I have been to see a machine builder that sells through dealers. It needs a six-axis industrial robot arm with a long reach, for arc welding, handling and press tending. It expects to build 300 a year.

**The work**
- 10 kg payload at the tool flange. The load may put 24.5 Nm on axis 4, 24.5 Nm on axis 5 and 10.5 Nm on axis 6.
- The wrist centre must reach at least 1,750 mm from the swivel axis, in any direction round the foot, with no blind sector.
- At least 160°/s on the three main axes, 340°/s on axes 4 and 5, and 500°/s on axis 6.
- Repeatability of ±0.1 mm.
- The wrist has to enter fixture openings 220 mm wide.

**Where it stands**
- The pedestal top is 450 mm square. The arm may weigh 270 kg at most, and the connectors on its foot may end no more than 400 mm behind the swivel axis.
- The pedestal has four M16 anchors on a 260 mm square and two 12 mm pins, at (98, −134) and (−98, 134) from the swivel axis.
- Tools fit ISO 9409-1-40-4-M6.
- The existing control cabinet supplies 200 V three-phase.
- Tool power, signals and two 8 mm air lines must be available at the elbow. Spatter and fixtures wreck anything that hangs loose, so nothing may run outside the arm between foot and elbow.

**When things stop**
- If power fails, the arm must hold its pose, and it must know its position when power returns.
- Dealers do the repairs on site with hand tools. They must be able to change any motor with the arm still on its pedestal.

**The maker's limits**
The shop can't grind gear teeth, and only one of its machine beds takes a piece a metre long.

**Design reasoning**

## What the reach costs at each joint

I set the lower arm at 770 mm and the forearm at 1,025 mm, with the forearm 140 mm above the elbow axis and the shoulder 160 mm ahead of the swivel axis. The wrist centre then reaches 160 + 770 + √(1,025² + 140²) = 1,964 mm. At the required 1,750 mm, level with the shoulder, the elbow is still 57° from straight, so the arm doesn't work at full stretch.

The load torque of 24.5 Nm at 98 N puts the payload 250 mm from the bend axis. My mass estimates are 49 kg for the lower arm, 29 for the elbow, 15 for the forearm and 5 for the head. At full stretch:

- Shoulder: 9.81 × (49×0.35 + 29×0.82 + 15×1.47 + 5×1.81 + 10×2.05) ≈ 910 Nm
- Elbow: 9.81 × (29×0.05 + 15×0.70 + 5×1.04 + 10×1.28) ≈ 290 Nm
- Swivel: no weight to lift, but about 160 kg m² to turn. 1,390 Nm gives 8.7 rad/s², so full speed takes 0.4 s.

| Axis | Needed, Nm | Drive rated / peak, Nm | Motor torque × ratio, Nm | Speed | Motor rpm |
|---|---|---|---|---|---|
| 1 | inertia | 460 / 1,390 | 4.77 × 121.6 = 580 | 190°/s | 3,850 |
| 2 | 910 | 1,000 / 2,500 | 9.55 × 141 = 1,347 | 180°/s | 4,230 |
| 3 | 290 | 412 / 1,029 | 4.77 × 126 = 601 | 190°/s | 3,990 |
| 4 | 24.5 | 39 / 98 | 1.27 × 85.4 = 108 | 380°/s | 5,410 |
| 5 | 24.5 | 34 / 74 | 0.64 × 80 = 51 | 380°/s | 5,070 |
| 6 | 10.5 | 16 / 34 | 0.48 × 50 = 24 | 600°/s | 5,000 |

Motor torque is before losses. The three large motors may run at 5,000 rpm and the small ones at 6,000.

## Where the motors and leads go

| Choice | Taken | Rejected | Why |
|---|---|---|---|
| Swivel | hollow reducer, motor 84 mm off the axis | motor on the axis | it would fill the only way up for the leads |
| Elbow drive | on the elbow axis | at the shoulder, with a rod | saves 6.2 × 9.81 × 0.77 = 47 Nm of 910, but a rod meets a dead centre within the 260° range |
| Forearm | spindle, 225 mm extension, wrist fork | no extension | reach falls to 1,742 mm, 8 mm short |
| Wrist motors | in the fork | at the elbow | saves about 18 Nm at the shoulder, but needs two long nested shafts through the roll joint |

The wrist motors lie across the fork. The longer one takes 124 mm with its sockets, and there are 136 mm between the cheek floors. Belts run outside the cheeks, and the whole wrist is 196 mm wide.

## Turning past a full circle

A fixed stop would leave a blind sector. Instead, a stud on the turret pushes a dog 43 mm along a bar until it meets a buffer. That gives ±185° of working range and a stop at about 187°.

The shoulder stops on a hardened Ø30 pin at 200 mm radius. At the end of travel where the arm's wider flank meets it, the force acts only about 115 mm from the axis, so peak torque puts 2,500 / 0.115 = 22 kN on it. The flank's edge is rounded and bears on the outer end of the pad, about 73 mm from the seat, so the pin sees 22,000 × 73 / 2,651 = 606 MPa. Hardened steel of 550 HV, about 1,800 MPa strong, carries that; the casting round the seat is to be worked out and tested.

## Gears we can't grind

The roll pinion's pitch line runs at 18.5 m/s. With flanks left as hobbed and hardened, I make this pair helical, at 20°, and run it in oil. The swivel pair runs at 8 m/s and stays spur, in grease. Noise and wear of both are to be tested; a pair that fails must be bought ground.

## Carrying the forearm and head

One crossed roller bearing, 80 × 120 × 16, carries the forearm. It holds 42.1 kN × 49.5 mm = 2,080 Nm, against about 210 Nm of weight and payload and at most 1,029 Nm at the elbow's peak.

The head hangs between the bend reducer and a ball bearing opposite. That bearing floats on a wave washer, so the reducer alone sets the head's sideways position.

The lower arm is a closed box with 7 mm walls. At 600 mm from the shoulder its section, about 164 × 77 mm, sees roughly 22 MPa at 2,500 Nm. The harness windows in its hubs will see more; how much, and their fatigue, must be worked out before release.

## Materials and processes at 300 a year

| Pieces | Material | Process | What it asks of the shape |
|---|---|---|---|
| Base, turret, lower arm | ductile iron | sand casting, milling | 1.5° draft, cored rooms, 3 mm on machined faces |
| Swivel housing, elbow housing, hood, extension, fork, wrist covers | aluminium A356 | sand casting, machining | the same |
| Head, nose housing | aluminium 6061-T6 | milling | cuts reached from a few sides |
| Roll nose, retainer, bearing cheek, nose ring | aluminium 6061-T6 | turning | round profiles |
| Spindle, roll hub, sleeves, trunnion | steel C45 | turning; seal tracks and bearing journals ground | lead-in cones for seals |
| Bevel and cross shafts, tool flange, swivel stop | 42CrMo4 | turning; seal tracks and bearing journals ground | keyseats on the shafts |
| Stop dog; stop blocks | 42CrMo4; C45 | milling from bar | plain blocks |
| Gears and pinions | 16MnCr5 | hobbing, case hardening | room for the hob to run out |
| Connector box, covers; panel, motor plates | DC01; S235 | laser, with bends and welds in the box | flat blanks |
| Motor-end caps | aluminium 5052-H32 | spinning | round, 1.5 mm sheet |
| Zero marks | stainless 304 | laser, engraving | flat |
| Gaskets, grommet, lead clamp | NBR; foam for the hood | laser | flat |
| Battery board | FR4 | etching, assembly | flat |

Iron goes where stiffness counts and the weight sits near the foot. Beyond the elbow, most of the structure is aluminium. The lower arm is the piece that needs the long bed, and both its reducer seats are cut there in one setting so that the axes stay parallel. Over its hubs it measures 138 + 770 + 107 = 1,015 mm; whether the bed takes 15 mm over a metre is to be asked of the maker.

Motors, reducers, bearings, seals, belts, mitre gears and connectors are bought.

## Eleven leads through the turning joints

Eleven leads and hoses rise through a sleeve of Ø54 bore inside the swivel reducer and fill 27% of it. They twist there. At shoulder and elbow those that go on lie as rolling loops in ring chambers round the reducers, closed by lip rings. Where they roll, the wires are loose fine-strand cores. The two 8 mm air hoses bend there to radii of 40 and 32 mm; their life is to be tested. Tool power, signals and air end at the rear of the hood. Four 5 mm leads and an earth wire go on through the Ø23 roll sleeve to the wrist motors.

## Building and repairing it

The swivel unit and motor go into their housing, the turret closes over them, and the whole is bolted to the base from below. Shoulder drive and lower arm follow. Elbow and wrist are built on the bench and bolted on. Harness, connector box and covers come last.

On site, motors 2 and 3 come out behind round caps, motor 4 from outside, and motors 5 and 6 under the wrist covers. Motor 1 tilts out through a side window 112 mm wide, 12 mm more than its frame. The arm must be propped before motor 2 or 3 is taken out, because its brake goes with it. The service manual must prescribe slings on a hand hoist for that, round the elbow and round the extension's outer end, 0.47 m ahead of it. At full stretch they bear at most 910 / 0.77 = 1,180 N and 290 / 0.47 = 620 N, and common slings carry a tonne. Slings and hoist are workshop gear, not pieces of the arm. The brakes of motors 4, 5 and 6 hold the tool, so it comes off before any of these motors does.

## Check against the brief

| Target | Verdict |
|---|---|
| 10 kg; 24.5, 24.5 and 10.5 Nm | wrist torques met: drives are rated 39, 34 and 16 Nm; 10 kg at full stretch not shown: the shoulder has 9% in hand only if my mass estimates hold, so the links must be weighed |
| Reach 1,750 mm, no blind sector | met: 1,964 mm, ±185° |
| Speeds | met: 180, 380 and 600°/s at the slowest axis of each group, against 160, 340 and 500 |
| Repeatability ±0.1 mm | not shown: the swivel gears' play alone can take 0.17 mm of the 0.2 mm band; to be tested |
| 220 mm openings | met: 196 mm |
| 270 kg | budget 230 kg; my link estimates, with about 142 for base and turret, add up to 240; to be weighed |
| Pedestal, connectors | met: the base stays within 211 mm of the swivel axis at the rear and 197 mm on the other sides, of 225; the connector box overhangs the pedestal, and its connectors end 351 mm behind the axis, of 400 |
| Anchors, pins, tool flange, 200 V | met: Ø18 holes on a 260 mm square, 12 mm holes at (98, −134) and (−98, 134), four M6 on a 40 mm circle, 200 V motors |
| Supplies at the elbow, nothing outside below it | met: two sockets and two 8 mm air outlets in the hood, fed through sleeve, turret and lower arm |
| Holds its pose | a brake on every motor; to be tested |
| Knows its position | absolute encoders kept alive by a cell in the connector box; to be tested |
| Motors changed on site | access provided; slinging the arm for motors 2 and 3 and tilting out motor 1 to be tested |

Weak spots that stay open:
- The swivel gears have 0.2 mm of play. That is 0.2 / 64.5 / 36.75 × 1,964 = 0.17 mm at the wrist centre when the direction of approach changes. Closer-fitted gears must cut that.
- The shoulder's small margin limits long holds at full stretch; links that bring over 1,000 Nm must be lightened.
- Bending the wrist also turns the flange, so the controller must correct for it.
- Two short leads to motor 4 are exposed beside the hood. They need a guard against spatter, which isn't in the model yet.
- After a full-speed run into a stop, its parts must be inspected and renewed. On axis 1 it brings ½ × 160 × 3.32² = 880 J, at least 88 kN over the buffer's 10 mm; stops that hold such a run must be worked out for axes 1 to 3.

design.py (build123d, millimetres) builds the pieces and their assembly, and ends with product, the parts list, where each made piece names the folder of its shop programs. Its other words: bodies: what moves as one, the first standing still; joins: how the copies of a body hold; joints: a tree, each at 0 in the pose drawn; stops: copies that meet at the end of a range; couples: gears, screws, belts and cables; followers: pushed along until they touch; cables: drawn only; order: each copy with the way it comes from, and how far; show: about six seconds of the product at work; stands: false if it is held, hung or bolted down; mounted: what a wall, door or bench holds; pushed: stays until it is moved on; yearly: how many are made in a year; spec: the ratings, loads, sizes and flows of such a product; drives: what moves each axis; tools: tool points with their payload. Part 1 of 5:

FILE: design.py
"""Six-axis long-reach industrial robot arm, 10 kg payload."""
import functools
import math
from bisect import bisect
from itertools import accumulate
from typing import NamedTuple

from build123d import *


# ---------------------------------------------------------------- axes and pose
SHOULDER_X, SHOULDER_Z = 160, 446.6
ARM_LENGTH = 770
ELBOW_RISE = 140
FOREARM_LENGTH = 1025
FLANGE_X = 112
LEAN, DIP = 15, 1

WORLD = Location()
SHOULDER = Pos(SHOULDER_X, 0, SHOULDER_Z)
ARM = SHOULDER * Rot(0, LEAN, 0)
ELBOW = ARM * Pos(0, 0, ARM_LENGTH) * Rot(0, DIP - LEAN, 0)
WRIST = ELBOW * Pos(FOREARM_LENGTH, 0, ELBOW_RISE)
X, Y, Z = Vector(1, 0, 0), Vector(0, 1, 0), Vector(0, 0, 1)


def facing(at, out):
    """The plane through a point whose z looks out along an axis."""
    return Plane(at, x_dir=Y if abs(out.X) > 0.99 else X, z_dir=out)


ALONG_X, ALONG_Y, AGAINST_Y = (Location(facing((0, 0, 0), way)) for way in (X, Y, -Y))
ROLL = ELBOW * Pos(0, 0, ELBOW_RISE) * ALONG_X  # round pieces of the forearm: z runs forward from axis 3
TOOL = WRIST * ALONG_X  # round pieces of the head: z runs forward from axis 5

# ---------------------------------------------------------------- standard sizes
PITCH = {3: 0.5, 4: 0.7, 5: 0.8, 6: 1, 8: 1.25, 10: 1.5, 12: 1.75, 16: 2}  # ISO 261
TAP_DRILL = {3: 2.5, 4: 3.3, 5: 4.2, 6: 5, 8: 6.8, 10: 8.5, 12: 10.2, 16: 14}
CLEARANCE = {3: 3.4, 4: 4.5, 5: 5.5, 6: 6.6, 8: 9, 10: 11, 12: 13.5, 16: 18}  # ISO 273
COUNTERBORE = {3: 6, 4: 7.5, 5: 9.5, 6: 11, 8: 14, 10: 17.5, 12: 20}
CAP_HEAD = {3: (5.5, 2.5), 4: (7, 3), 5: (8.5, 4), 6: (10, 5), 8: (13, 6), 10: (16, 8), 12: (18, 10), 16: (24, 14)}  # ISO 4762: head, socket
BUTTON_HEAD = {3: (5.7, 1.65, 2), 4: (7.6, 2.2, 2.5), 5: (9.5, 2.75, 3), 6: (10.5, 3.3, 4)}  # ISO 7380: head, height, socket
STOCK = 3  # on the machined faces of castings
DRAFT = 1.5
PRESS = 0.012  # of a bearing: on its ground journal, k5 to m5, and in a tight seat, M7
PLAY = 0.04  # of a spigot in its seat, taken off the spigot: the middle of H7/h7 on the reducers' pilots
RING_PLAY, NOSE_PLAY = 0.14, 0.08  # likewise, of the two widest spigots: H8/f7 under the turret, H8/g7 on the roll nose
SEAL_GRIP = 0.3  # DIN 3760: a seal is so much larger than its bore
HUB_PIN, TUBE_PIN, HEAD_PIN = (8, 20), (6, 16), (4, 10)  # ISO 2338: they clock each link on the one before it
SLOT_ROOM = 0.5  # a dowel that stands in a slot is free by so much toward and away from the pilot or dowel that centres the piece
GAUGE_W, GAUGE_DEEP, GAUGE_PAD = 4, 6, 7  # an axis is at zero when a 4 mm gauge key lies in the notches on both sides of its joint


# ---------------------------------------------------------------- features
class Holes(NamedTuple):
    """Holes that enter a face at the points; thread: its depth; sink: a counterbore's diameter and depth."""
    at: list
    out: Vector
    d: float
    depth: float
    thread: float = 0
    sink: tuple = (0, 0)
    reamed: bool = False
    pitch: float = 0  # of a fine thread


class Seat(NamedTuple):
    """A round cut from its floor up; boss: the diameter that stays standing; lead: the chamfer at the mouth of a fit, and how high it lies."""
    at: Vector
    out: Vector
    d: float
    height: float
    boss: float = 0
    lead: tuple = ()


class Flat(NamedTuple):
    """An oblong cut with round corners, from its floor up."""
    at: Vector
    out: Vector
    size: tuple
    r: float
    height: float


class Slot(NamedTuple):
    """A dowel's slot with round ends, from its floor up; along: the way in which the dowel is free."""
    at: Vector
    out: Vector
    along: Vector
    width: float
    height: float


def polar(r, angle):
    return r * math.cos(math.radians(angle)), r * math.sin(math.radians(angle))


def spots(at, out, places):
    """Points on a face, given across it: (y, z) on an x face, (x, z) on a y face, (x, y) on a z face."""
    u, v = (Y, Z) if abs(out.X) > 0.99 else (X, Z) if abs(out.Y) > 0.99 else (X, Y)
    return [Vector(at) + u * a + v * b for a, b in places]


def circle(pcd, count, start=0):
    return [polar(pcd / 2, start + 360 * k / count) for k in range(count)]


def corners(a, b):
    return [(a / 2, b / 2), (-a / 2, b / 2), (-a / 2, -b / 2), (a / 2, -b / 2)]


def tapped(at, out, places, m, thread, through=0):
    return Holes(spots(at, out, places), out, m, through or thread + 3 * PITCH[m], thread)


def clear(at, out, places, m, depth, sunk=0):
    return Holes(spots(at, out, places), out, CLEARANCE[m], depth, sink=(COUNTERBORE[m], sunk) if sunk else (0, 0))


def pinned(at, out, places, pin):
    return Holes(spots(at, out, places), out, pin[0], pin[1] / 2 + 0.5, reamed=True)


def slotted(at, out, place, pin):
    """It points at the middle of the face, so that its dowel only clocks the piece."""
    mouth, deep = spots(at, out, [place])[0], pin[1] / 2 + 0.5
    return Slot(mouth - out * deep, out, (mouth - at).normalized(), pin[0] + PLAY, deep)


def gauge_notch(face, out, floor, deep=GAUGE_DEEP):
    """In the edge of a round face, toward +x; floor: the radius that the gauge key lies on."""
    return Flat(face + X * (floor + 5) - out * deep, out, (10, GAUGE_W), 1.5, deep)


def rod(at, way, d, length):
    return Solid.make_cylinder(d / 2, length, Plane(at, z_dir=way))


def outline(points, plane=Plane.XZ):
    """A face through (u, v) points; a third number chamfers that corner, or rounds it if it is negative."""
    edges, ends = [], []
    for before, (u, v, *cut), after in zip([points[-1], *points], points, [*points[1:], points[0]]):
        here, size = Vector(u, v), cut[0] if cut else 0
        a, b = ((Vector(*p[:2]) - here).normalized() for p in (before, after))
        half = math.radians(a.get_angle(b)) / 2
        reach = size if size >= 0 else -size / math.tan(half)
        ends.append((here + a * reach, here + b * reach))
        if size > 0:
            edges.append(Edge.make_line(*ends[-1]))
        elif size < 0:
            edges.append(Edge.make_three_point_arc(ends[-1][0], here + (a + b).normalized() * -size * (1 / math.sin(half) - 1), ends[-1][1]))
        else:
            edges.append(None)
    lines = [Edge.make_line(p[1], q[0]) if (p[1] - q[0]).length > 1e-6 else None for p, q in zip(ends, [*ends[1:], ends[0]])]
    return plane * Face(Wire([e for pair in zip(edges, lines) for e in pair if e]))


def turned(profile, place=WORLD):
    return Solid.revolve(outline(profile), 360, Axis.Z).moved(place)


def oblong(u0, u1, v0, v1, r):
    return [(u0, v0, -r), (u1, v0, -r), (u1, v1, -r), (u0, v1, -r)]


def slab(points, plane, height):
    return Solid.extrude(outline(points, plane), plane.z_dir * height)


def stack(*layers, ruled=True):
    """A solid through outlines, each given as (points, plane)."""
    return Solid.make_loft([outline(*layer).outer_wire() for layer in layers], ruled)


def level(z):
    return Plane.XY.offset(z)


def side(y):
    return Plane.XZ.offset(-y)


def across(x):
    return Plane.YZ.offset(x)


def cutters(feature):
    if isinstance(feature, Holes):
        d, depth, (wide, deep) = feature.d, feature.depth, feature.sink
        steps = [(d, feature.thread), (d - feature.pitch if feature.pitch else TAP_DRILL[d], depth)] if 0 < feature.thread < depth else [(wide, deep), (d, depth)] if wide else [(d, depth)]
        rim = [p for (size, z), top in zip(steps, [0, *(z for _, z in steps)]) for p in ((size / 2, -top), (size / 2, -z))]
        shape = turned([(0, 0), *rim, (0, -depth)])
        return [shape.moved(Location(facing(p, feature.out))) for p in feature.at]
    if isinstance(feature, Slot):
        r = feature.width / 2
        return [slab(oblong(-r - SLOT_ROOM, r + SLOT_ROOM, -r, r, r), Plane(feature.at, x_dir=feature.along, z_dir=feature.out), feature.height)]
    plane = facing(feature.at, feature.out)
    if isinstance(feature, Flat):
        w, h = feature.size
        return [slab(oblong(-w / 2, w / 2, -h / 2, h / 2, feature.r), plane, feature.height)]
    r, inner, top = feature.d / 2, feature.boss / 2, feature.height
    if feature.lead and inner:
        size, z = feature.lead
        return [turned([(inner, 0), (r, 0), (r, top + 1), (inner - size, top + 1), (inner - size, z), (inner, z - size)], Location(plane))]
    if feature.lead:
        size, z = feature.lead
        return [turned([(0, 0), (r, 0), (r, z - size), (r + size, z), (0, z)], Location(plane))]
    return [turned([(inner, 0), (r, 0), (r, top), (inner, top)], Location(plane))]


def machine(*features):
    """Takes seats, flats, slots and holes out of the piece that is being built."""
    add([cutter for feature in features for cutter in cutters(feature)], mode=Mode.SUBTRACT)


# ---------------------------------------------------------------- sculpted bodies
def even(rows, count):
    """Rows at even steps of the first number, on curves through the given ones that never overshoot them."""
    steps = [b[0] - a[0] for a, b in zip(rows, rows[1:])]
    rates = [[(v - u) / h for u, v in zip(a, b)] for a, b, h in zip(rows, rows[1:], steps)]
    slopes = [rates[0], *([2 * p * q / (p + q) if p * q > 0 else 0 for p, q in zip(a, b)] for a, b in zip(rates, rates[1:])), rates[-1]]
    out = []
    for i in range(count):
        s = rows[0][0] + i * sum(steps) / (count - 1)
        k = min(bisect([r[0] for r in rows], s), len(steps)) - 1
        t, h = (s - rows[k][0]) / steps[k], steps[k]
        out.append([(1 + 2 * t) * (1 - t) ** 2 * a + t * (1 - t) ** 2 * h * p + t * t * (3 - 2 * t) * b + t * t * (t - 1) * h * q for a, b, p, q in zip(rows[k], rows[k + 1], slopes[k], slopes[k + 1])])
    return out


def oval(n, count, turn=360):
    """Points at even steps round the unit oval of fullness n: 2 a circle, 6 nearly square."""
    fine = [Vector(*(math.copysign(abs(c) ** (2 / n), c) * (abs(c) > 1e-9) for c in polar(1, turn * k / 720))) for k in range(721)]
    run = [0, *accumulate((b - a).length for a, b in zip(fine, fine[1:]))]
    marks = [(min(bisect(run, s := run[-1] * k / count), 720) - 1, s) for k in range(count + 1)]
    return [fine[i] + (fine[i + 1] - fine[i]) * ((s - run[i]) / (run[i + 1] - run[i])) for i, s in marks]


def limb(rows, plane, count=16):
    """A smooth body through rows (station, u0, u1, v0, v1, n), widest at its middle in v, from where both halves lean in by the draft."""
    wires = []
    for s, u0, u1, v0, v1, n in even(rows, count):
        u, v, wide, high = (u0 + u1) / 2, (v0 + v1) / 2, (u1 - u0) / 2, (v1 - v0) / 2
        lean = math.tan(math.radians(DRAFT)) * high * min(n - 2, 1)
        halves = []
        for way in (1, -1):
            points = [plane(s).from_local_coords((u + (wide - lean * p.Y) * p.X, v + way * high * p.Y)) for p in oval(n, 16, 180)]
            ends = [(plane(s).x_dir * -lean + plane(s).y_dir * way * k * high).normalized() * (points[1] - points[0]).length for k in (1, -1)]
            halves.append(Edge.make_spline(points, ends, parameters=list(range(17)), scale=False))
        wires.append(Wire(halves))
    return Solid.make_loft(wires)


def trunk(rows, wall=0, count=16):
    """A smooth upright body through rows (z, four corners as x, y, fullness); with wall, the room inside it."""
    grid = []
    for z, *xy, n in even(rows, count):
        a, b, c, d = (Vector(*xy[k:k + 2], z) for k in (0, 2, 4, 6))
        grid.append([((a * (1 - p.X) + b * (1 + p.X)) * (1 - p.Y) + (d * (1 - p.X) + c * (1 + p.X)) * (1 + p.Y)) / 4 for p in oval(n, 32)[:-1]])
    wires = []
    for k, row in enumerate(grid):
        points = []
        for i, p in enumerate(row):
            out = (row[(i + 1) % 32] - row[i - 1]).cross(Z).normalized()
            rise = grid[min(k + 1, count - 1)][i] - grid[max(k - 1, 0)][i]
            points.append(p - out * wall * min(math.hypot(1, rise.dot(out) / rise.Z), 1.8))
        wires.append(Wire([Edge.make_spline(points, periodic=True, parameters=list(range(33)))]))
    return Solid.make_loft(wires)


def beam(rows, r, wall=0, count=16):
    """A smooth upright bar with round edges through rows (z, x0, x1, y0, y1), crowned at x = 0 by the draft; with wall, the room inside it."""
    lean, layers = math.tan(math.radians(DRAFT)), []
    for z, x0, x1, y0, y1 in even(rows, count):
        x0, x1, y0, y1, edge = x0 + wall, x1 - wall, y0 + wall, y1 - wall, wall - r
        layers.append(([(0, y0), (x1, y0 + lean * x1, edge), (x1, y1 - lean * x1, edge), (0, y1), (x0, y1 + lean * x0, edge), (x0, y0 - lean * x0, edge)], level(z)))
    return stack(*layers, ruled=False)


def rib(start, end, rise, sunk=0, r=5, flank=28, depth=30):
    """A rib that stands out toward -y: its crest is an arc that rises so much between two points of the skin; with sunk, the hollow behind it."""
    start, end = Vector(start), Vector(end)
    way, half = (end - start).normalized(), (end - start).length / 2
    hinge = way.cross(-Y).normalized()
    out = hinge.cross(way)
    radius = (half ** 2 + rise ** 2) / (2 * rise)
    centre, sweep = (start + end) / 2 - out * (radius - rise), math.degrees(math.asin((half + 12) / radius))
    tip, foot = radius - sunk + r / math.sin(math.radians(flank)) - r, radius - sunk - depth
    wide = (tip - foot) * math.tan(math.radians(flank))
    crest = outline([(-wide, foot), (wide, foot), (0, tip, -r)], Plane(centre, x_dir=hinge, z_dir=hinge.cross(out)))
    return Solid.revolve(crest.rotate(Axis(centre, hinge), -sweep), 2 * sweep, Axis(centre, hinge))


# ---------------------------------------------------------------- bought drives
class Servo(NamedTuple):
    """An AC servo motor with brake and encoder; plug: where its two sockets sit, on a side or on the end."""
    watts: int
    torque: float
    frame: float
    length: float
    pilot: float
    pcd: float
    screw: int
    flange: float
    shaft: float
    reach: float
    key: float
    grams: int
    plug: str = "side"


MOTOR_120 = Servo(3000, 9.55, 120, 200, 110, 145, 8, 12, 22, 45, 8, 9900)
MOTOR_100 = Servo(1500, 4.77, 100, 175, 95, 115, 8, 10, 19, 35, 6, 6200)
MOTOR_80 = Servo(400, 1.27, 80, 130, 70, 90, 5, 8, 14, 25, 5, 2600)
MOTOR_60 = Servo(200, 0.64, 60, 110, 50, 70, 4, 6, 11, 20, 4, 1300, "end")
MOTOR_40 = Servo(150, 0.48, 40, 114, 30, 46, 3, 5, 8, 20, 3, 800, "end")


class Reducer(NamedTuple):
    """A reducer along z, whose flange lies from z = 0 to flange: its body from below to above, its output face at out."""
    ratio: float
    rated: float
    peak: float
    od: float
    flange: float
    pcd: float
    count: int
    screw: int
    body: float
    below: float
    above: float
    out: float
    out_d: float
    out_pcd: float
    out_count: int
    out_screw: int
    out_thread: float
    grams: int

    def bolts(self):
        return circle(self.pcd, self.count, 180 / self.count)

    def out_bolts(self):
        return circle(self.out_pcd, self.out_count, 180 / self.out_count)

    def pin_at(self):
        return [(self.out_d / 2 - 8, 0)]


SWIVEL_UNIT = Reducer(36.75, 980, 2450, 250, 20, 233, 14, 10, 199, 14, 47, 54, 170, 132, 8, 12, 22, 17000)  # hollow cycloidal, size 100
SHOULDER_UNIT = Reducer(141, 1000, 2500, 189, 20, 174, 16, 8, 160, 16, 57, 64, 132, 104, 12, 12, 22, 9500)  # cycloidal, size 100
ELBOW_UNIT = Reducer(126, 412, 1029, 159, 18, 143, 16, 6, 124, 12, 48, 54, 100, 74, 8, 10, 20, 6300)  # cycloidal, size 42
ROLL_UNIT = Reducer(50, 39, 98, 115, 9, 102, 12, 4, 90, 27.5, 17, 21, 76, 57, 12, 4, 9, 1600)  # hollow strain wave, size 25, with an input shaft on two bearings, without an output bearing of its own
BEND_UNIT = Reducer(80, 34, 74, 93, 8, 83, 8, 4, 72, 0, 36, 40, 56, 32, 6, 5, 10, 1100)  # strain wave, size 20, with an input shaft on two bearings
FLANGE_UNIT = Reducer(50, 16, 34, 79, 8, 71, 6, 4, 62, 0, 33, 38, 48, 15, 4, 5, 10, 680)  # strain wave, size 17
MODULE = 1.5
SWIVEL_TEETH, ROLL_TEETH = (26, 86), (41, 70)  # pinion, gear
ROLL_HELIX = 20  # the fast pair of axis 4 is helical and runs in oil; its flanks are left as hobbed and hardened, where a gear shop would grind them
SWIVEL_CENTRES, ROLL_CENTRES = MODULE * sum(SWIVEL_TEETH) / 2, MODULE * sum(ROLL_TEETH) / 2 / math.cos(math.radians(ROLL_HELIX))
BACKLASH = 0.1

# ---------------------------------------------------------------- base
FOOT, FOOT_T, FOOT_R = 376, 20, 22
JACKS = corners(324, 324)  # levelling screws
ANCHORS = corners(260, 260)
ANCHOR_ROOM = 36  # for a washer and a socket spanner
FLOOR_PINS = [(98, -134), (-98, 134)]  # 12 H7
BASE_R, BASE_TOP, BASE_WALL = 174, 113, 9
DECK_LOW, DECK_TOP = 42, 62
LUG_W, LUG_TOP, LUG_SCREW_Z = 56, 76, 47
NECK_X, NECK_W, DUCT_W = -211, 230, 124
SLEEVE_D, SLEEVE_BORE, SLEEVE_TOP = 60, 54, 202
SLEEVE_SCREWS = circle(78, 4, 45)
BOX_W, BOX_LOW, BOX_TOP, BOX_REAR, BOX_T, PANEL_T = 280, 8, 178, -307, 2, 4
BOX_SCREWS = [(y, z) for y in (-95, 95) for z in (40, 80)]  # the upper ones stay below the threads of the stop blocks
EARTH, EARTH_WASHER = (70, 62), 0.7
ENTRY_SCREWS, ENTRY_T, WINDOW_Z = [(-70, 37), (70, 37)], 8, 29.5  # the strip that grips the harness where it leaves the box
ENTRY_HOLES = {"shoulder power": (52, 13), "power trunk": (37, 12), "shoulder encoder": (25, 6), "swivel encoder": (16, 6), "swivel power": (4.5, 11), "encoder trunk": (-7, 7),
               "earth": (-15, 4), "user signals": (-23, 7), "first air line": (-32.5, 8), "second air line": (-42.5, 8), "user power": (-52, 7)}  # place, diameter
GALLERY, GALLERY_START, GALLERY_D, GALLERY_PITCH = Vector(41, 165, 52), (38.5, 21), 14, 1.5  # old grease leaves axis 1 under its reducer, by a plug in the far wall
DRAINS = [(130, 0), (0, -130)]
# The stop of axis 1: the turret's stud pushes a dog along a bar until it meets a buffer, 187 degrees each way
DOG_AT, DOG_BAR, DOG_TRAVEL = Vector(-193, 0, 128), 20, 43
DOG_T, DOG_FOOT, DOG_POST, DOG_LOW, DOG_BACK, DOG_TOP = 30, 40, 16, BASE_TOP + 0.3, 142.5, 163
BUFFER_D, BUFFER_L, BLOCK_L, BLOCK_SUNK, BAR_SUNK = 28, 10, 35, 4, 10
BLOCK_Y, BLOCK_LOW = DOG_TRAVEL + DOG_FOOT / 2 + BUFFER_L, BASE_TOP - BLOCK_SUNK
BLOCK_SCREWS = [(DOG_AT.X, way * (BLOCK_Y + BLOCK_L - 12)) for way in (1, -1)]
MARK_W, MARK_H, MARK_T, MARK_HOLES = 28, 14, 1, [(-9, 0), (9, 0)]
MARK_Y, MARK_Z = -173, (104, 125)  # on the base, on the swivel housing

# ---------------------------------------------------------------- swivel housing
RING_R, RING_LOW, RING_TOP = 171, DECK_TOP + SWIVEL_UNIT.out, 166
RING_SPIGOT, RING_DECK, GEAR_ROOF = 290, 186, 172
SWIVEL_MOTOR = Vector(-SWIVEL_CENTRES, 0, 198)
SWIVEL_HUB, SWIVEL_HUB_Z, SWIVEL_GEAR_SCREWS = 100, 156, circle(88, 6)
GEAR_BEARING, GEAR_BEARING_Z = (70, 90, 10), 171.5  # 61814: the gear's second bearing, opposite the one in the reducer
SWIVEL_SEAL, SWIVEL_SEAL_Z, SEAL_BOSS_R, SEAL_BOSS_TOP = (SLEEVE_D, 80, 8), 182, 54, 194
TURRET_BOLTS, TURRET_PIN = circle(316, 12, 15), [(0, 158)]
SWIVEL_INLET = Vector(21, 158, 141)  # grease nipple, sunk in the far side
DECK_SPOT, TURRET_EARTHS = RING_DECK - 1.5, [(-100, 70), (82, 90)]  # from the panel, and on to the lower arm
PILLARS, PILLAR_L, GRIP_T, GRIP_Y = [(-14, 66), (14, 66)], 180, 14, 40  # the clamp that ends the twisting length of the harness
GRIP_HOLES = {"swivel encoder": -23, "earth": -15, "swivel power": -3.5, "shoulder encoder": 8, "shoulder power": 20.5}

# ---------------------------------------------------------------- turret
LIP_R, LIP_TOP, TURRET_WALL = 205, 182, 7
TURRET_ROWS = [  # z, corners: rear near, front near, front far, rear far; fullness
    (176, -197, -197, 197, -197, 197, 197, -197, 197, 2),
    (205, -199, -198, 178, -180, 196, 192, -194, 186, 2.1),
    (240, -200, -194, 138, -134, 198, 194, -188, 178, 2.5),
    (275, -198, -182, 128, -80, 218, 202, -182, 170, 3.2),
    (305, -190, -162, 158, -32, 236, 208, -176, 164, 3.9),
    (335, -175, -138, 200, -6, 242, 208, -170, 160, 4.4),
    (375, -148, -106, 216, -2, 240, 208, -160, 160, 4.6),
    (420, -107, -72, 216, -10, 238, 208, -128, 168, 4.6),
    (470, -55, -46, 212, -22, 230, 208, -72, 184, 4.6),
    (520, 10, -33, 200, -26, 210, 208, -2, 200, 4.6),
    (562, 84, -27, 186, -26, 190, 204, 76, 202, 4.6),
]
TURRET_RIBS = [((-104, -104, 342), (36, -40, 462), 16), ((-85, -119, 308), (42, -46, 404), 18), ((-64, -133, 280), (84, -44, 347), 18)]
RIB_CORE = (13, 3)  # each rib is cored from behind: how far the hollow stays under its crest, and the hollow's radius
BARREL_NEAR, BARREL_FAR, BARREL_R = -37, 215, (126, 138)
SHOULDER_MOTOR_Y, SHOULDER_WELL, SHOULDER_SEAT, SHOULDER_BOSS = 132, 161, 179, 97
SHOULDER_CHAMBER = (139, 257, 127)  # from, to, radius: the ring in which the harness rolls
WIPER_T, WIPER_SUNK = 3, 6  # a lip ring shuts each ring chamber
SHOULDER_CAP_D, SHOULDER_MOUTH, CAP_SUNK, CAP_T = 210, 176, 5, 1.5
SHOULDER_CAP_SCREWS = circle(195, 4, 45)
HATCH_AT, HATCH, HATCH_RIM = Vector(-78, 190, 303), (140, 200), 14  # the swivel motor is tilted out through it
HATCH_SCREWS = corners(HATCH[0] - 20, HATCH[1] - 20)
SHOULDER_STOP_R, SHOULDER_STOP_ANGLE = 200, 227  # the lower arm meets this pin 6 degrees beyond each end of its range
SHOULDER_STOP = polar(SHOULDER_STOP_R, SHOULDER_STOP_ANGLE)
STOP_BRIDGE = (90, 44)  # the bridge from the barrel to the pin's boss: its width at each end
STOP_RIB_W, STOP_RIB_IN = 20, 181  # the rib from the pin's boss down to the foot: its width, and its root in the far wall
TURRET_WINDOW = (131, 79)  # start and sweep of the harness window, between the centres of its round ends
PIN_D, PIN_L, PIN_SUNK, PIN_BOSS, PIN_GRIP, PAD_D, PAD_L = 30, 120, 40, 56, 0.04, 40, 36
SHOULDER_OUTLET, TURRET_TIE = (0, 70), (72, 203)  # grease outlet; radius and angle of the harness tie's screw
COVER_T = 3
SWIVEL_STUD_AT, STUD_D, STUD_L, STUD_SUNK, STUD_GRIP = (186, 0), 24, 26, 5, 14  # the stop stud of axis 1

# ---------------------------------------------------------------- lower arm
ARM_WALL, ARM_EDGE, JOINT_GAP = 7, 20, 3
ARM_ROWS = [  # along the arm, rear, front, inner, outer
    (-50, -92, 100, 262, 322),
    (30, -112, 136, 260, 336),
    (110, -88, 148, 260, 343),
    (220, -54, 150, 254, 340),
    (320, -40, 146, 240, 324),
    (420, -36, 137, 216, 299),
    (520, -42, 122, 184, 265),
    (600, -56, 108, 154, 231),
    (680, -76, 96, 128, 196),
    (776, -80, 80, 114, 166),
]
ARM_CORE_Z, ARM_CORE_TOE = 70, (84, -20)  # where the core begins; beside the carriers' bosses it runs on into both hubs, so that the wall stays even
SHOULDER_FACE, SHOULDER_WEB, SHOULDER_OUTER = SHOULDER_SEAT + SHOULDER_UNIT.out, 267, 348
ARM_BOSSES = 74, 57  # radii of the bosses that the shoulder's and the elbow's carrier are bolted to
SHOULDER_HATCH, ELBOW_HATCH = 176, 128  # hub covers
SHOULDER_HATCH_SCREWS, ELBOW_HATCH_SCREWS = circle(SHOULDER_HATCH - 16, 6), circle(ELBOW_HATCH - 16, 6)
ELBOW_NEAR, ELBOW_FAR, ELBOW_R = -140, 80, 108
ELBOW_MOTOR_Y, ELBOW_SEAT, ELBOW_BOSS = 0, 44, 80
ELBOW_WELL = ELBOW_SEAT - ELBOW_UNIT.below - 2
ELBOW_CHAMBER = (7, 122, 100)
ELBOW_FACE, ELBOW_WEB, ELBOW_OUTER = ELBOW_SEAT + ELBOW_UNIT.out, 130, 182
SHOULDER_TIE, ELBOW_TIE, TIE_HOLE = (89, 35), (68, 328), 6  # radius and angle of the holes for the harness ties
SHOULDER_WINDOW, ELBOW_WINDOW = (15, 55), (295, 55)  # start and sweep of the harness windows, between the centres of their round ends
FEED_W, FEED_H, SHOULDER_FEED, ELBOW_FEED = 36, 26, -10, 18  # the rib through which each carrier's boss is fed as it freezes: width, height over the web, and its angle in each hub
ARM_EARTH = Vector(20, SHOULDER_WEB, 0)
STOP_R, STOP_ANGLE, STOP_LUG = 150, 32, 30  # the elbow's stop pin; each lug's face from the arm's line, and its width
ELBOW_STOP, ELBOW_PIN_L, ELBOW_PIN_SUNK, ELBOW_PAD_D, ELBOW_PAD_L = polar(STOP_R, 34), 60, 30, 46, 25

# ---------------------------------------------------------------- elbow
ELBOW_CAP_D, ELBOW_MOUTH, ELBOW_CAP_SCREWS = 182, 150, circle(168, 4, 45)
GEAR_CASE_X, GEAR_WALL_X, LOBE_X, NOSE_X, NOSE_D, NOSE_BORE = 75, 87, 122, 199, 146, 122
SCREW_BOSS_D, SCREW_BOSS_X, SCREW_BOSS_ANGLE = 18, 91, -45  # in the gear room, over the one screw of the roll motor that points at the oil
LOBE_ANGLE, LOBE_R = 160, 47
ROLL_MOTOR = Vector(GEAR_CASE_X, polar(ROLL_CENTRES, LOBE_ANGLE)[0], ELBOW_RISE + polar(ROLL_CENTRES, LOBE_ANGLE)[1])
PLUG_AT, PLUG_D = Vector(134, -102, 172), 52
NECK_ROWS = [  # x, low, high, near, far, fullness
    (GEAR_CASE_X - STOCK, -40, 232, -74, 74, 3.4),
    (105, 0, 232, -74, 74, 3.2),
    (140, 34, 227, -74, 74, 2.7),
    (175, 58, 219, -73, 73, 2.2),
    (NOSE_X + STOCK, 67, 213, -73, 73, 2),
]
NOSE_SCREWS = circle(134, 10, 18)
MOUNT_AT, MOUNT_HOLES = Vector(94, 0, 233), [(0, -20), (0, 20)]  # the pad for the user's gear
OIL_FILLER, OIL_LEVEL = Vector(125, 0, 228), Vector(105, 72, ELBOW_RISE)  # of the roll gears; the level plug drains them too
SHELF_Z, HOOD_REAR, HOOD_Y, HOOD_RIM, HOOD_WALL = 112, -204, (-40, 64), 14, 4
FOAM_T, HOOD_LEAN = 6, 2.2  # the gasket between hood and gear case, squeezed by a third
HOOD_FRONT, SHELF_END = GEAR_CASE_X - STOCK - 0.68 * FOAM_T, 52
HOOD_TOP = [(HOOD_REAR + 4, 234), (-80, 256), (HOOD_FRONT - HOOD_LEAN, 226)]
JUNCTION_AT, JUNCTION_SCREWS = Vector(-176, 12, SHELF_Z), [(0, -36), (0, 36)]
LEAD_NOTCH, ROLL_LEADS = (-30, 34, 18), (6, 5)  # from, to, height; the leads that pass it
ELBOW_EARTH, HOOD_TIE = Vector(39, 42, SHELF_Z), Vector(-153, 48, SHELF_Z)
ELBOW_OUTLET = (0, 57)  # grease outlet
HOOD_SCREWS = [(x, HOOD_Y[0] - 7) for x in (-180, -90)] + [(x, HOOD_Y[1] + 7) for x in (-180, -70, 40)]
AIR_D, AIR_PITCH = 16, 1.5  # the thread of fittings and round sockets
USER_SOCKETS, USER_AIR = [(-5, 196), (29, 196)], [(-5, 162), (29, 162)]

# ---------------------------------------------------------------- forearm
ROLL_SEAT, ROLL_NOSE_END = 145.5, 233
ROLL_FACE = ROLL_SEAT + ROLL_UNIT.out
JOINT_D, JOINT_T, JOINT_SPIGOT, JOINT_BORE = 140, 13, 76, 66
JOINT_SCREWS, JOINT_PIN = circle(122, 8, 22.5), circle(122, 1, 180)
SPINDLE_END, SPINDLE_D, EXTENSION, TUBE_D, TUBE_WALL = 248, 80, 225, 100, 6
ROLL_SLEEVE_BORE, LEAD_PITCH = 23, 8.4  # four leads and an earth wire pass through it
ROLL_SLEEVE_D, ROLL_SLEEVE_SCREWS, ROLL_GEAR_SCREWS = 28, circle(40, 4, 45), circle(35.5, 6)

# ---------------------------------------------------------------- wrist
FORK_REAR = SPINDLE_END + EXTENSION - FOREARM_LENGTH
WRIST_W, CHEEK_H, CHEEK_IN, CHEEK_FLOOR, CHEEK_OUT, CHEEK_RIM = 196, 58, 56, 68, 84, 9
COVER_REAR, COVER_FRONT, GASKET_T = -219, 64, 1
FORK_ROWS = [  # x, near, far, low, high, fullness
    (FORK_REAR + 6, -49, 49, -49, 49, 2),
    (-400, -47, 47, -47, 47, 2),
    (-340, -47, 47, -47, 47, 2.02),
    (-295, -52, 52, -48, 48, 2.5),
    (-255, -64, 64, -51, 51, 3.8),
    (-218, -79, 79, -56, 56, 6),
    (-180, -81, 81, -57, 57, 7),
    (-76, -81, 81, -57, 57, 7),
]
THROAT = [(-84, 0), (-92, 20), (-110, 42), (-112, 62)]  # the wall behind the head, which its nose swings past
COVER_SCREWS = [(x, z * way) for x, z in ((COVER_REAR + 9, 49), (-85, 53.5), (28, 48.5)) for way in (1, -1)] + [(COVER_FRONT - 4.5, 0)]
FORK_PADS, FORK_PAD, FORK_PAD_TOP = (-205, -150), (22, 60), 60
BEND_MARKS = Vector(3, 46, 51.5), Vector(3, 64, 56)  # on the head, on the far cheek
PULLEY_TEETH, BELT_PITCH, BELT_W, PULLEY_Y = 30, 3, 9, 72  # HTD 3M
BEND_BELT, FLANGE_BELT = 148, 112  # teeth
BEND_MOTOR_X, FLANGE_MOTOR_X = (-(teeth - PULLEY_TEETH) * BELT_PITCH / 2 for teeth in (BEND_BELT, FLANGE_BELT))
CLAMP_D, CLAMP_T, CLAMP_PITCH = 70, 6, 24  # the rubber disc that holds the leads where they enter the fork
PLATE_T, PLATE_SCREWS = 4, corners(36, 80)
FORK_EARTH = Vector(-172, -CHEEK_FLOOR, -41)
HEAD_W, HEAD_H, HEAD_X, HEAD_BORE = 108, 106, 52, 44
BEND_FACE = CHEEK_FLOOR + BEND_UNIT.flange - BEND_UNIT.out
HEAD_SCREWS, NOSE_FLANGE_X, NOSE_END, RING_END = corners(80, 80), 62, 84, 106
NOSE_PINS, NOSE_JACK = [(-29, 47), (29, -47)], [(45, 30)]  # dowels, and a thread that draws the nose off them
TRUNNION_Y, TRUNNION_SCREWS, RING_SCREWS = 44, circle(60, 6), circle(81, 6)
MITRE_TEETH, MITRE_BACK, BEVEL_BEARING = 20, 27, (17, 35, 10)  # 6003


# ================================================================ castings: each as it is poured, then as it is machined
LEAN_IN = math.tan(math.radians(DRAFT))
SIDES = [X, Y, -Y]


def neck_pocket():
    """Cores out the neck that carries the connector box."""
    return stack(*[(oblong(NECK_X + 17 + inset, -120, 10 + inset - NECK_W / 2, NECK_W / 2 - 10 - inset, 8), level(z)) for z, inset in ((-STOCK, 0), (BASE_TOP - 27, 2))])


@functools.cache
def base_casting():
    top, low, wall_r = BASE_TOP + STOCK, -STOCK, BASE_R - BASE_WALL
    with BuildPart() as base:
        with BuildSketch(level(low)):
            RectangleRounded(FOOT, FOOT, FOOT_R)
        extrude(amount=FOOT_T - low, taper=2)
        fillet(base.edges().group_by(Axis.Z)[-1], 4)
        revolve(outline([(0, 1), (BASE_R + 5, 1), (BASE_R + 5, FOOT_T - 1), (BASE_R + 1, FOOT_T + 4, -8), (BASE_R - 1, top), (0, top)]), Axis.Z)
        add(stack((oblong(NECK_X - STOCK - 1, -100, -NECK_W / 2 - 3, NECK_W / 2 + 3, 6), level(low)), (oblong(NECK_X - 1, -100, -NECK_W / 2, NECK_W / 2, 6), level(top))))
        for turn in (0, 90, -90):  # lugs for the lifting bolts
            lug = [(-LUG_W / 2 - 3, low), (LUG_W / 2 + 3, low), (LUG_W / 2, LUG_TOP, 1 - LUG_W / 2), (-LUG_W / 2, LUG_TOP, 1 - LUG_W / 2)]
            add(slab(lug, across(BASE_R - 6), 24).rotate(Axis.Z, turn) & Solid.make_cone(BASE_R + 16, BASE_R + 12, 100, level(low)))
        add(stack((oblong(-19, 19, MARK_Y - 3, MARK_Y + 8, 2), level(LUG_TOP - 14)), (oblong(-18, 18, MARK_Y - 2, MARK_Y + 8, 2), level(top))))  # pad of the zero mark
        revolve(outline([(0, DECK_TOP + STOCK), (93, DECK_TOP + STOCK), (96, DECK_TOP + 6), (98, DECK_TOP + 6), (104, DECK_LOW + 13, -6), (wall_r - 3, DECK_LOW + 13, -8), (wall_r - 1, top), (0, top)]), Axis.Z, mode=Mode.SUBTRACT)
        add([Solid.make_cone(ANCHOR_ROOM / 2 + 10, ANCHOR_ROOM / 2 + 8, top - DECK_LOW - 8, Plane(p)) & rod(Z * 0, Z, 2 * BASE_R - 6, top) for p in spots(Z * (DECK_LOW + 8), Z, ANCHORS)])  # the wall goes round each anchor's room
        add(stack(*[(oblong(GALLERY.X - half, GALLERY.X + half, 80, wall_r - 2, 2), level(GALLERY.Z + z)) for z, half in ((-2, 13), (12, 11))]))  # rib of the grease gallery
        revolve(outline([(0, low), (152, low), (150, DECK_LOW, -10), (92, DECK_LOW, -4), (86, DECK_LOW - STOCK, -4), (0, DECK_LOW - STOCK)]), Axis.Z, mode=Mode.SUBTRACT)
        add(slab([(-DUCT_W / 2 - 2, low), (DUCT_W / 2 + 2, low), (DUCT_W / 2, DECK_LOW - 1, -6), (-DUCT_W / 2, DECK_LOW - 1, -6)], across(NECK_X - 10), 95), mode=Mode.SUBTRACT)  # cable duct
        add(neck_pocket() - rod(Z * low, Z, 2 * BASE_R + 2, BASE_TOP), mode=Mode.SUBTRACT)
        revolve(outline([(0, 30), (28, 30), (26, 70), (0, 70)]), Axis.Z, mode=Mode.SUBTRACT)
    return base.part


JACK_THREADS = tapped((0, 0, 0), -Z, JACKS, 16, FOOT_T, through=FOOT_T)
BASE_UNDER = [
    Flat(Vector(-12, 0, 0), -Z, (FOOT + 110, FOOT + 70), 32, STOCK + 1),
    Seat(Vector(0, 0, DECK_LOW), -Z, 160, STOCK + 1),
    Seat(Vector(0, 0, DECK_TOP + 5), -Z, SLEEVE_D, DECK_TOP + 5 - DECK_LOW, lead=(0.8, DECK_TOP + 5 - DECK_LOW)),
    clear((0, 0, DECK_LOW), -Z, SWIVEL_UNIT.out_bolts(), 12, DECK_TOP + 4 - DECK_LOW),
    tapped((0, 0, DECK_LOW), -Z, SLEEVE_SCREWS, 5, 10),
    clear((0, 0, DECK_LOW), -Z, DRAINS, 10, 14),
    clear((0, 0, 0), -Z, ANCHORS, 16, FOOT_T),
    JACK_THREADS,
    Holes(spots((0, 0, 0), -Z, FLOOR_PINS), -Z, 12, 14, reamed=True),
]
BASE_OVER = [
    Flat(Vector(-12, 0, BASE_TOP), Z, (FOOT + 70, FOOT + 40), 32, STOCK + 1),
    Seat(Vector(0, 0, DECK_TOP), Z, SWIVEL_UNIT.out_d, 3, lead=(0.5, 3)),
    *[Seat(p, Z, 32, 2) for p in spots((0, 0, FOOT_T - 1), Z, JACKS)],
    Holes(spots((0, 0, BASE_TOP), Z, ANCHORS), Z, ANCHOR_ROOM, BASE_TOP - FOOT_T + 1),
    slotted(Z * DECK_TOP, Z, *SWIVEL_UNIT.pin_at(), HUB_PIN),
    Holes(spots(Z * DECK_TOP, Z, [GALLERY_START]), Z, 7, DECK_TOP - GALLERY.Z),
    *[Flat(Vector(DOG_AT.X - 3, way * (BLOCK_Y + BLOCK_L / 2), BLOCK_LOW), Z, (DOG_T + 18, BLOCK_L + 0.1), 5, BLOCK_SUNK) for way in (1, -1)],
    tapped(Z * BLOCK_LOW, Z, BLOCK_SCREWS, 10, 15),
]
BASE_REAR = [Flat(Vector(NECK_X, 0, BASE_TOP / 2), -X, (NECK_W + 70, BASE_TOP + 70), 32, 5), tapped((NECK_X, 0, 0), -X, BOX_SCREWS + [EARTH], 6, 12), tapped((NECK_X, 0, 0), -X, ENTRY_SCREWS, 5, 12)]
LUG_FACE = BASE_R + 11
BASE_LUGS = [[Seat(way * LUG_FACE + Z * LUG_SCREW_Z, way, 26, 6), tapped(way * LUG_FACE + Z * LUG_SCREW_Z, way, [(0, 0)], 12, 18)] for way in SIDES]
BASE_MARK = [Flat(Vector(0, MARK_Y, MARK_Z[0] + 2), -Y, (60, 40), 8, 3), tapped((0, MARK_Y, MARK_Z[0]), -Y, MARK_HOLES, 3, 6)]
BASE_OUTLET = [Seat(GALLERY, Y, 20, 8), Holes([GALLERY], Y, GALLERY_D, GALLERY.Y - GALLERY_START[1] + 6, 10, pitch=GALLERY_PITCH)]


def make_base():
    with BuildPart() as base:
        add(base_casting())
        machine(*BASE_UNDER, *BASE_OVER, *BASE_REAR, *sum(BASE_LUGS, []), *BASE_MARK, *BASE_OUTLET)
    return base.part


@functools.cache
def swivel_housing_casting():
    low, bore, spigot = RING_LOW - STOCK, SWIVEL_UNIT.body / 2 - STOCK, RING_SPIGOT / 2 + STOCK
    with BuildPart() as housing:
        revolve(outline([(bore, low), (RING_R + 0.6, low), (RING_R - 1, RING_TOP + STOCK), (spigot, RING_TOP + STOCK), (spigot - 1, RING_DECK, -3),
                         (SEAL_BOSS_R, RING_DECK, -2), (SEAL_BOSS_R - 1, SEAL_BOSS_TOP, -2), (28, SEAL_BOSS_TOP), (29, GEAR_ROOF - STOCK), (48, GEAR_ROOF - STOCK), (52, GEAR_ROOF), (bore - 2, GEAR_ROOF, -6)]), Axis.Z)
        with BuildSketch(level(RING_DECK - 2)):  # pad of the motor
            with Locations((SWIVEL_MOTOR.X, 0)):
                RectangleRounded(MOTOR_100.frame + 4, MOTOR_100.frame + 6, 16)
        extrude(amount=SWIVEL_MOTOR.Z + STOCK + 2 - RING_DECK, taper=2)
        add(stack((oblong(-18, 18, MARK_Y - 2, MARK_Y + 10, 2), level(low)), (oblong(-17, 17, MARK_Y - 1, MARK_Y + 10, 2), level(MARK_Z[1] + 10))))  # pad of the zero mark
        with BuildSketch(level(RING_DECK + 1)):  # pockets that keep the rim light
            for middle in (-95, 0, 95):
                SlotArc(Edge.make_circle(122, start_angle=middle - 35, end_angle=middle + 35), 28)
        extrude(amount=-37, taper=4, mode=Mode.SUBTRACT)
    return housing.part


SWIVEL_HOUSING_UNDER = [
    Seat(Vector(0, 0, RING_LOW), -Z, 2 * RING_R + 20, STOCK + 1),
    Seat(Vector(0, 0, RING_LOW + SWIVEL_UNIT.below + 2), -Z, SWIVEL_UNIT.body, SWIVEL_UNIT.below + 2, lead=(1, SWIVEL_UNIT.below + 2)),
    Seat(Vector(0, 0, GEAR_ROOF), -Z, 108, STOCK + 1),
    Seat(Z * SWIVEL_SEAL_Z, -Z, GEAR_BEARING[1], SWIVEL_SEAL_Z - GEAR_ROOF, lead=(0.8, SWIVEL_SEAL_Z - GEAR_ROOF)),  # the outer ring floats
    Seat(Z * (SWIVEL_SEAL_Z + SWIVEL_SEAL[2]), -Z, *SWIVEL_SEAL[1:], lead=(0.8, SWIVEL_SEAL[2])),
    Seat(Z * (SEAL_BOSS_TOP + 1), -Z, SLEEVE_D + 3, 6),
    tapped((0, 0, RING_LOW), -Z, SWIVEL_UNIT.bolts(), 10, 23),
    clear((0, 0, RING_LOW), -Z, TURRET_BOLTS, 10, RING_TOP + STOCK - RING_LOW, sunk=10),
]
SWIVEL_HOUSING_OVER = [
    Seat(Vector(0, 0, RING_TOP), Z, 2 * RING_R + 20, RING_DECK + 1 - RING_TOP, boss=RING_SPIGOT - RING_PLAY, lead=(1, RING_DECK - RING_TOP)),
    Flat(SWIVEL_MOTOR, Z, (MOTOR_100.frame + 30, MOTOR_100.frame + 30), 12, STOCK + 1),
    Seat(SWIVEL_MOTOR - Z * 5, Z, MOTOR_100.pilot, 5, lead=(0.8, 5)),
    Seat(Vector(SWIVEL_MOTOR.X, 0, 146), Z, 56, SWIVEL_MOTOR.Z - 5 - 146),  # wide enough to tilt the motor out
    tapped(SWIVEL_MOTOR, Z, circle(MOTOR_100.pcd, 4, 45), 8, 17),
    *[Seat(p, Z, d, 2) for places, d in ((TURRET_EARTHS, 34), (PILLARS, 18)) for p in spots(Z * DECK_SPOT, Z, places)],
    tapped(Z * DECK_SPOT, Z, TURRET_EARTHS, 6, 13),
    tapped(Z * DECK_SPOT, Z, PILLARS, 8, DECK_SPOT - GEAR_ROOF, through=DECK_SPOT - GEAR_ROOF),
    pinned(Z * RING_TOP, Z, TURRET_PIN, HUB_PIN),
]
SWIVEL_HOUSING_INLET = [Seat(SWIVEL_INLET, Y, 20, RING_R - SWIVEL_INLET.Y), tapped(SWIVEL_INLET, Y, [(0, 0)], 8, 9, through=68)]
SWIVEL_HOUSING_MARK = [Flat(Vector(0, MARK_Y, MARK_Z[1]), -Y, (60, 40), 8, 3), tapped((0, MARK_Y, MARK_Z[1]), -Y, MARK_HOLES, 3, 6)]


def make_swivel_housing():
    with BuildPart() as housing:
        add(swivel_housing_casting())
        machine(*SWIVEL_HOUSING_UNDER, *SWIVEL_HOUSING_OVER, *SWIVEL_HOUSING_INLET, *SWIVEL_HOUSING_MARK)
    return housing.part


def arc_slot(r0, r1, y0, y1, start, sweep, place):
    """A window along an arc about a y axis; angles run from x toward z."""
    return Solid.revolve(outline(oblong(r0, r1, -y1, -y0, 0)), sweep, Axis.Z).rotate(Axis.Z, start).moved(place * AGAINST_Y)


def round_ended_slot(r0, r1, y0, y1, start, sweep, place):
    """Such a window with a half round on each end."""
    ends = spots(Y * y0, Y, [polar((r0 + r1) / 2, angle) for angle in (start, start + sweep)])
    return arc_slot(r0, r1, y0, y1, start, sweep, place) + [place * rod(at, Y, r1 - r0, y1 - y0) for at in ends]


def gauge_pad(r, y0, y1):
    """On the front of a rim about the y axis."""
    return stack(*[(oblong(y0, y1 - inset, inset - 11, 11 - inset, 2), across(x)) for x, inset in ((r - 5, 0), (r + GAUGE_PAD, 1))])


def wiper_seat(rim, chamber):
    return Seat(rim - Y * WIPER_SUNK, Y, 2 * (chamber[2] + WIPER_T), WIPER_SUNK, lead=(0.6, WIPER_SUNK))


def stop_boss(top):
    """The boss of the shoulder's stop pin, and the bridge that ties it to the barrel."""
    frame, low = SHOULDER * ALONG_Y * Rot(0, 0, -SHOULDER_STOP_ANGLE), BARREL_FAR - PIN_SUNK - 8
    root, (wide, narrow) = BARREL_R[1] - 14, STOP_BRIDGE
    bridge = slab([(root, -wide / 2), (SHOULDER_STOP_R, -narrow / 2), (SHOULDER_STOP_R, narrow / 2), (root, wide / 2)], level(low + 12), BARREL_FAR - low - 15)
    return frame * (rod(Vector(SHOULDER_STOP_R, 0, low), Z, PIN_BOSS, top - low) + bridge)


def stop_rib():
    """It stands on the far wall, and props the boss of the stop pin on the foot."""
    x, z, crest = SHOULDER_X + SHOULDER_STOP[0], SHOULDER_Z + SHOULDER_STOP[1], BARREL_FAR - STOCK
    return slab([(STOP_RIB_IN, z), (STOP_RIB_IN, LIP_TOP - 6), (LIP_R - 6, LIP_TOP - 6), (crest, z - PIN_BOSS), (crest, z)], across(x - STOP_RIB_W / 2), STOP_RIB_W)

@functools.cache
def turret_outside():
    near, far = BARREL_R
    with BuildPart() as turret:
        add(trunk(TURRET_ROWS))
        revolve(outline([(0, RING_TOP - STOCK), (LIP_R, RING_TOP - STOCK), (LIP_R, LIP_TOP, -7), (0, LIP_TOP + 8)]), Axis.Z)
        add(turned([(0, BARREL_NEAR), (near, BARREL_NEAR, -9), (far, BARREL_FAR - 45, -400), (far, BARREL_FAR + STOCK), (0, BARREL_FAR + STOCK)], SHOULDER * ALONG_Y))
        for start, end, rise in TURRET_RIBS:
            add(rib(start, end, rise))
        x, z, (w, h) = HATCH_AT.X, HATCH_AT.Z, HATCH
        add(slab(oblong(x - w / 2, x + w / 2, z - h / 2, z + h / 2, 18), side(HATCH_AT.Y + STOCK), 80))  # frame of the hatch
        add([stop_boss(BARREL_FAR + STOCK), stop_rib(), SHOULDER * gauge_pad(far, BARREL_FAR - 20, BARREL_FAR + STOCK + 1)])
        add(rod(*spots(on_shoulder(BARREL_FAR - PIN_SUNK + STOCK), Y, [SHOULDER_STOP]), Y, PIN_D - 2 * STOCK, PIN_SUNK + 1), mode=Mode.SUBTRACT)  # the pin's seat is cored
    return turret.part


@functools.cache
def turret_room():
    floor, _, ring = SHOULDER_CHAMBER
    inner, boss = BARREL_R[0] - TURRET_WALL, SHOULDER_BOSS
    bulkhead = rod(on_shoulder(SHOULDER_MOTOR_Y - STOCK), Y, 2 * ring + 18, 150)
    rim = turned([(0, BARREL_NEAR - 30), (inner + 9, BARREL_NEAR - 30), (inner + 9, BARREL_NEAR + 20), (0, BARREL_NEAR + 20)], SHOULDER * ALONG_Y)
    x, z, (w, h) = HATCH_AT.X, HATCH_AT.Z, HATCH
    with BuildPart() as room:
        add(trunk(TURRET_ROWS[:-1], TURRET_WALL))
        for start, end, rise in TURRET_RIBS:
            add(rib(start, end, rise, *RIB_CORE))
        add(turned([(RING_SPIGOT / 2 - STOCK, 150), (LIP_R, 150), (LIP_R, 198), (RING_SPIGOT / 2 - STOCK, 194)]), mode=Mode.SUBTRACT)  # the foot's bolt ring
        add(rod(Z * (RING_TOP - STOCK), Z, RING_SPIGOT - 2 * STOCK - 1, 20))
        add([bulkhead, rim], mode=Mode.SUBTRACT)
        add(stop_boss(BARREL_FAR + 10), mode=Mode.SUBTRACT)
        add(turned([(0, BARREL_NEAR), (SHOULDER_MOUTH / 2, BARREL_NEAR), (SHOULDER_MOUTH / 2, BARREL_NEAR + 21), (inner, BARREL_NEAR + 21, -6), (ring - 2, SHOULDER_MOTOR_Y - STOCK - 1, -6), (MOTOR_120.pilot / 2 - STOCK, SHOULDER_MOTOR_Y - STOCK - 1),
                    (MOTOR_120.pilot / 2 - STOCK, SHOULDER_WELL + STOCK), (SHOULDER_UNIT.body / 2 - STOCK, SHOULDER_WELL + STOCK), (SHOULDER_UNIT.body / 2 - STOCK, SHOULDER_SEAT + STOCK), (boss, SHOULDER_SEAT + STOCK), (boss, floor, -4), (ring, floor, -4), (ring, BARREL_FAR + STOCK), (0, BARREL_FAR + STOCK)], SHOULDER * ALONG_Y))
        add(round_ended_slot(boss + 1.5, ring - 3, floor - 20, floor + 5, *TURRET_WINDOW, SHOULDER))  # the harness enters its ring here
        add(slab(oblong(x - w / 2 + HATCH_RIM, x + w / 2 - HATCH_RIM, z - h / 2 + HATCH_RIM, z + h / 2 - HATCH_RIM, 8), side(HATCH_AT.Y + STOCK), 100))
    return room.part


def on_shoulder(y):
    return Vector(SHOULDER_X, y, SHOULDER_Z)


TURRET_UNDER = [
    Seat(Vector(0, 0, RING_TOP), -Z, 2 * LIP_R + 20, STOCK + 1),
    Seat(Vector(0, 0, RING_DECK + 12), -Z, RING_SPIGOT, RING_DECK + 12 - RING_TOP, lead=(1, RING_DECK + 12 - RING_TOP)),
    tapped((0, 0, RING_TOP), -Z, TURRET_BOLTS, 10, 21),
    pinned(Z * RING_TOP, -Z, TURRET_PIN, HUB_PIN),
    Seat(Vector(*SWIVEL_STUD_AT, RING_TOP + STUD_SUNK), -Z, STUD_D, STUD_SUNK, lead=(0.5, STUD_SUNK)),
    tapped(Z * (RING_TOP + STUD_SUNK), -Z, [SWIVEL_STUD_AT], 10, 13.5),
]
TURRET_FAR = [
    Seat(on_shoulder(BARREL_FAR), Y, 2 * SHOULDER_STOP_R - PIN_BOSS - 4, STOCK + 1),
    Seat(*spots(on_shoulder(BARREL_FAR), Y, [SHOULDER_STOP]), Y, PIN_BOSS + 4, STOCK + 1),
    Seat(on_shoulder(SHOULDER_SEAT), Y, 2 * SHOULDER_BOSS + 4, STOCK + 1),
    Seat(on_shoulder(SHOULDER_WELL), Y, SHOULDER_UNIT.body, SHOULDER_SEAT - SHOULDER_WELL, lead=(1, SHOULDER_SEAT - SHOULDER_WELL)),
    Seat(on_shoulder(SHOULDER_MOTOR_Y - 1), Y, MOTOR_120.pilot, SHOULDER_WELL - SHOULDER_MOTOR_Y + 1),  # cut in line with the reducer's seat, so that the input gear runs true
    wiper_seat(on_shoulder(BARREL_FAR), SHOULDER_CHAMBER),
    gauge_notch(on_shoulder(BARREL_FAR), Y, BARREL_R[1] + 2),
    Flat(HATCH_AT, Y, (HATCH[0] + 4, HATCH[1] + 4), 18, 14),
    tapped(on_shoulder(SHOULDER_SEAT), Y, SHOULDER_UNIT.bolts(), 8, 17),
    tapped(HATCH_AT, Y, HATCH_SCREWS, 5, 9),
]
PIN_SEAT = Seat(*spots(on_shoulder(BARREL_FAR - PIN_SUNK), Y, [SHOULDER_STOP]), Y, PIN_D - PIN_GRIP, PIN_SUNK, lead=(1, PIN_SUNK))
TURRET_NEAR = [
    Seat(on_shoulder(BARREL_NEAR + CAP_SUNK), -Y, SHOULDER_CAP_D + 1, CAP_SUNK + 12),
    Seat(on_shoulder(SHOULDER_MOTOR_Y), -Y, 168, STOCK + 2),
    Seat(on_shoulder(SHOULDER_MOTOR_Y + 5), -Y, MOTOR_120.pilot, 5, lead=(0.8, 5)),
    tapped(on_shoulder(SHOULDER_MOTOR_Y), -Y, circle(MOTOR_120.pcd, 4, 45), 8, 15),
    tapped(on_shoulder(BARREL_NEAR + CAP_SUNK), -Y, SHOULDER_CAP_SCREWS, 4, 8),
    tapped(on_shoulder(SHOULDER_MOTOR_Y), -Y, [SHOULDER_OUTLET], 8, 11, through=SHOULDER_WELL + 0.4 - SHOULDER_MOTOR_Y),
    tapped(on_shoulder(SHOULDER_MOTOR_Y), -Y, [polar(*TURRET_TIE)], 5, 9),
]


def make_turret():
    with BuildPart() as turret:
        add(turret_outside())
        add(turret_room(), mode=Mode.SUBTRACT)
        machine(*TURRET_UNDER, *TURRET_FAR, PIN_SEAT, *TURRET_NEAR)
    return turret.part


TOP = Pos(0, 0, ARM_LENGTH)


def stop_lug(way):
    """A lug under the elbow, whose radial face meets the stop pin."""
    lug = slab(oblong(0, STOP_LUG, -STOP_R - 16, -ELBOW_R - 10, 4) if way < 0 else oblong(-STOP_LUG, 0, -STOP_R - 16, -ELBOW_R - 10, 4), side(165), 165 - ELBOW_FAR - JOINT_GAP - 5)
    return lug.rotate(Axis.Y, -way * STOP_ANGLE).moved(TOP)


@functools.cache
def lower_arm_outside():
    low, high = BARREL_FAR + JOINT_GAP - STOCK, ELBOW_FAR + JOINT_GAP - STOCK
    with BuildPart() as arm:
        add(beam(ARM_ROWS, ARM_EDGE))
        add(turned([(0, low), (BARREL_R[1], low), (BARREL_R[1], 296, -60), (116, SHOULDER_OUTER - 8, -24), (SHOULDER_HATCH / 2 + 3, SHOULDER_OUTER - 3), (SHOULDER_HATCH / 2 + 2, SHOULDER_OUTER + STOCK), (0, SHOULDER_OUTER + STOCK)], ALONG_Y))
        add(turned([(0, high), (ELBOW_R - 1, high), (ELBOW_R - 1, 146, -36), (82, ELBOW_OUTER - 7, -16), (ELBOW_HATCH / 2 + 3, ELBOW_OUTER - 3), (ELBOW_HATCH / 2 + 2, ELBOW_OUTER + STOCK), (0, ELBOW_OUTER + STOCK)], TOP * ALONG_Y))
        add([stop_lug(1), stop_lug(-1), gauge_pad(BARREL_R[1], low, low + 24), TOP * gauge_pad(ELBOW_R - 1, high, high + 24)])
    return arm.part


def hub_rooms(mouth, face, boss, chamber, web, wide, outer, hatch):
    """The ring round a reducer, and the room behind the web that its bolts pass."""
    _, wall, ring = chamber
    front = [(0, mouth - STOCK), (ring, mouth - STOCK), (ring, wall, -5), (boss + 2, wall, -5), (boss, face - 2 * STOCK), (0, face - 2 * STOCK)]
    back = [(0, web + STOCK), (boss, web + STOCK), (boss + 6, web - 1), (ring - 2, web - 1, -5), (ring - 2, web + 16, -12), (wide, outer - 16, -10), (hatch / 2 - 16, outer - 16), (hatch / 2 - 16, outer + STOCK), (0, outer + STOCK)]
    return front, back


def feed_rib(face, boss, chamber, web, angle):
    """From a carrier's boss to the wall of its hub, clear of the bolts and the harness window; it fills an inner corner of the ring chamber."""
    _, wall, ring = chamber
    section = [(boss - 8, face), (boss, face), (boss + 20, wall), (ring + 3, wall), (ring + 3, web + FEED_H), (boss + 4, web + FEED_H), (boss - 6, web + STOCK), (boss - 8, web + STOCK)]
    return slab(section, level(-FEED_W / 2), FEED_W).rotate(Axis.Y, -angle)
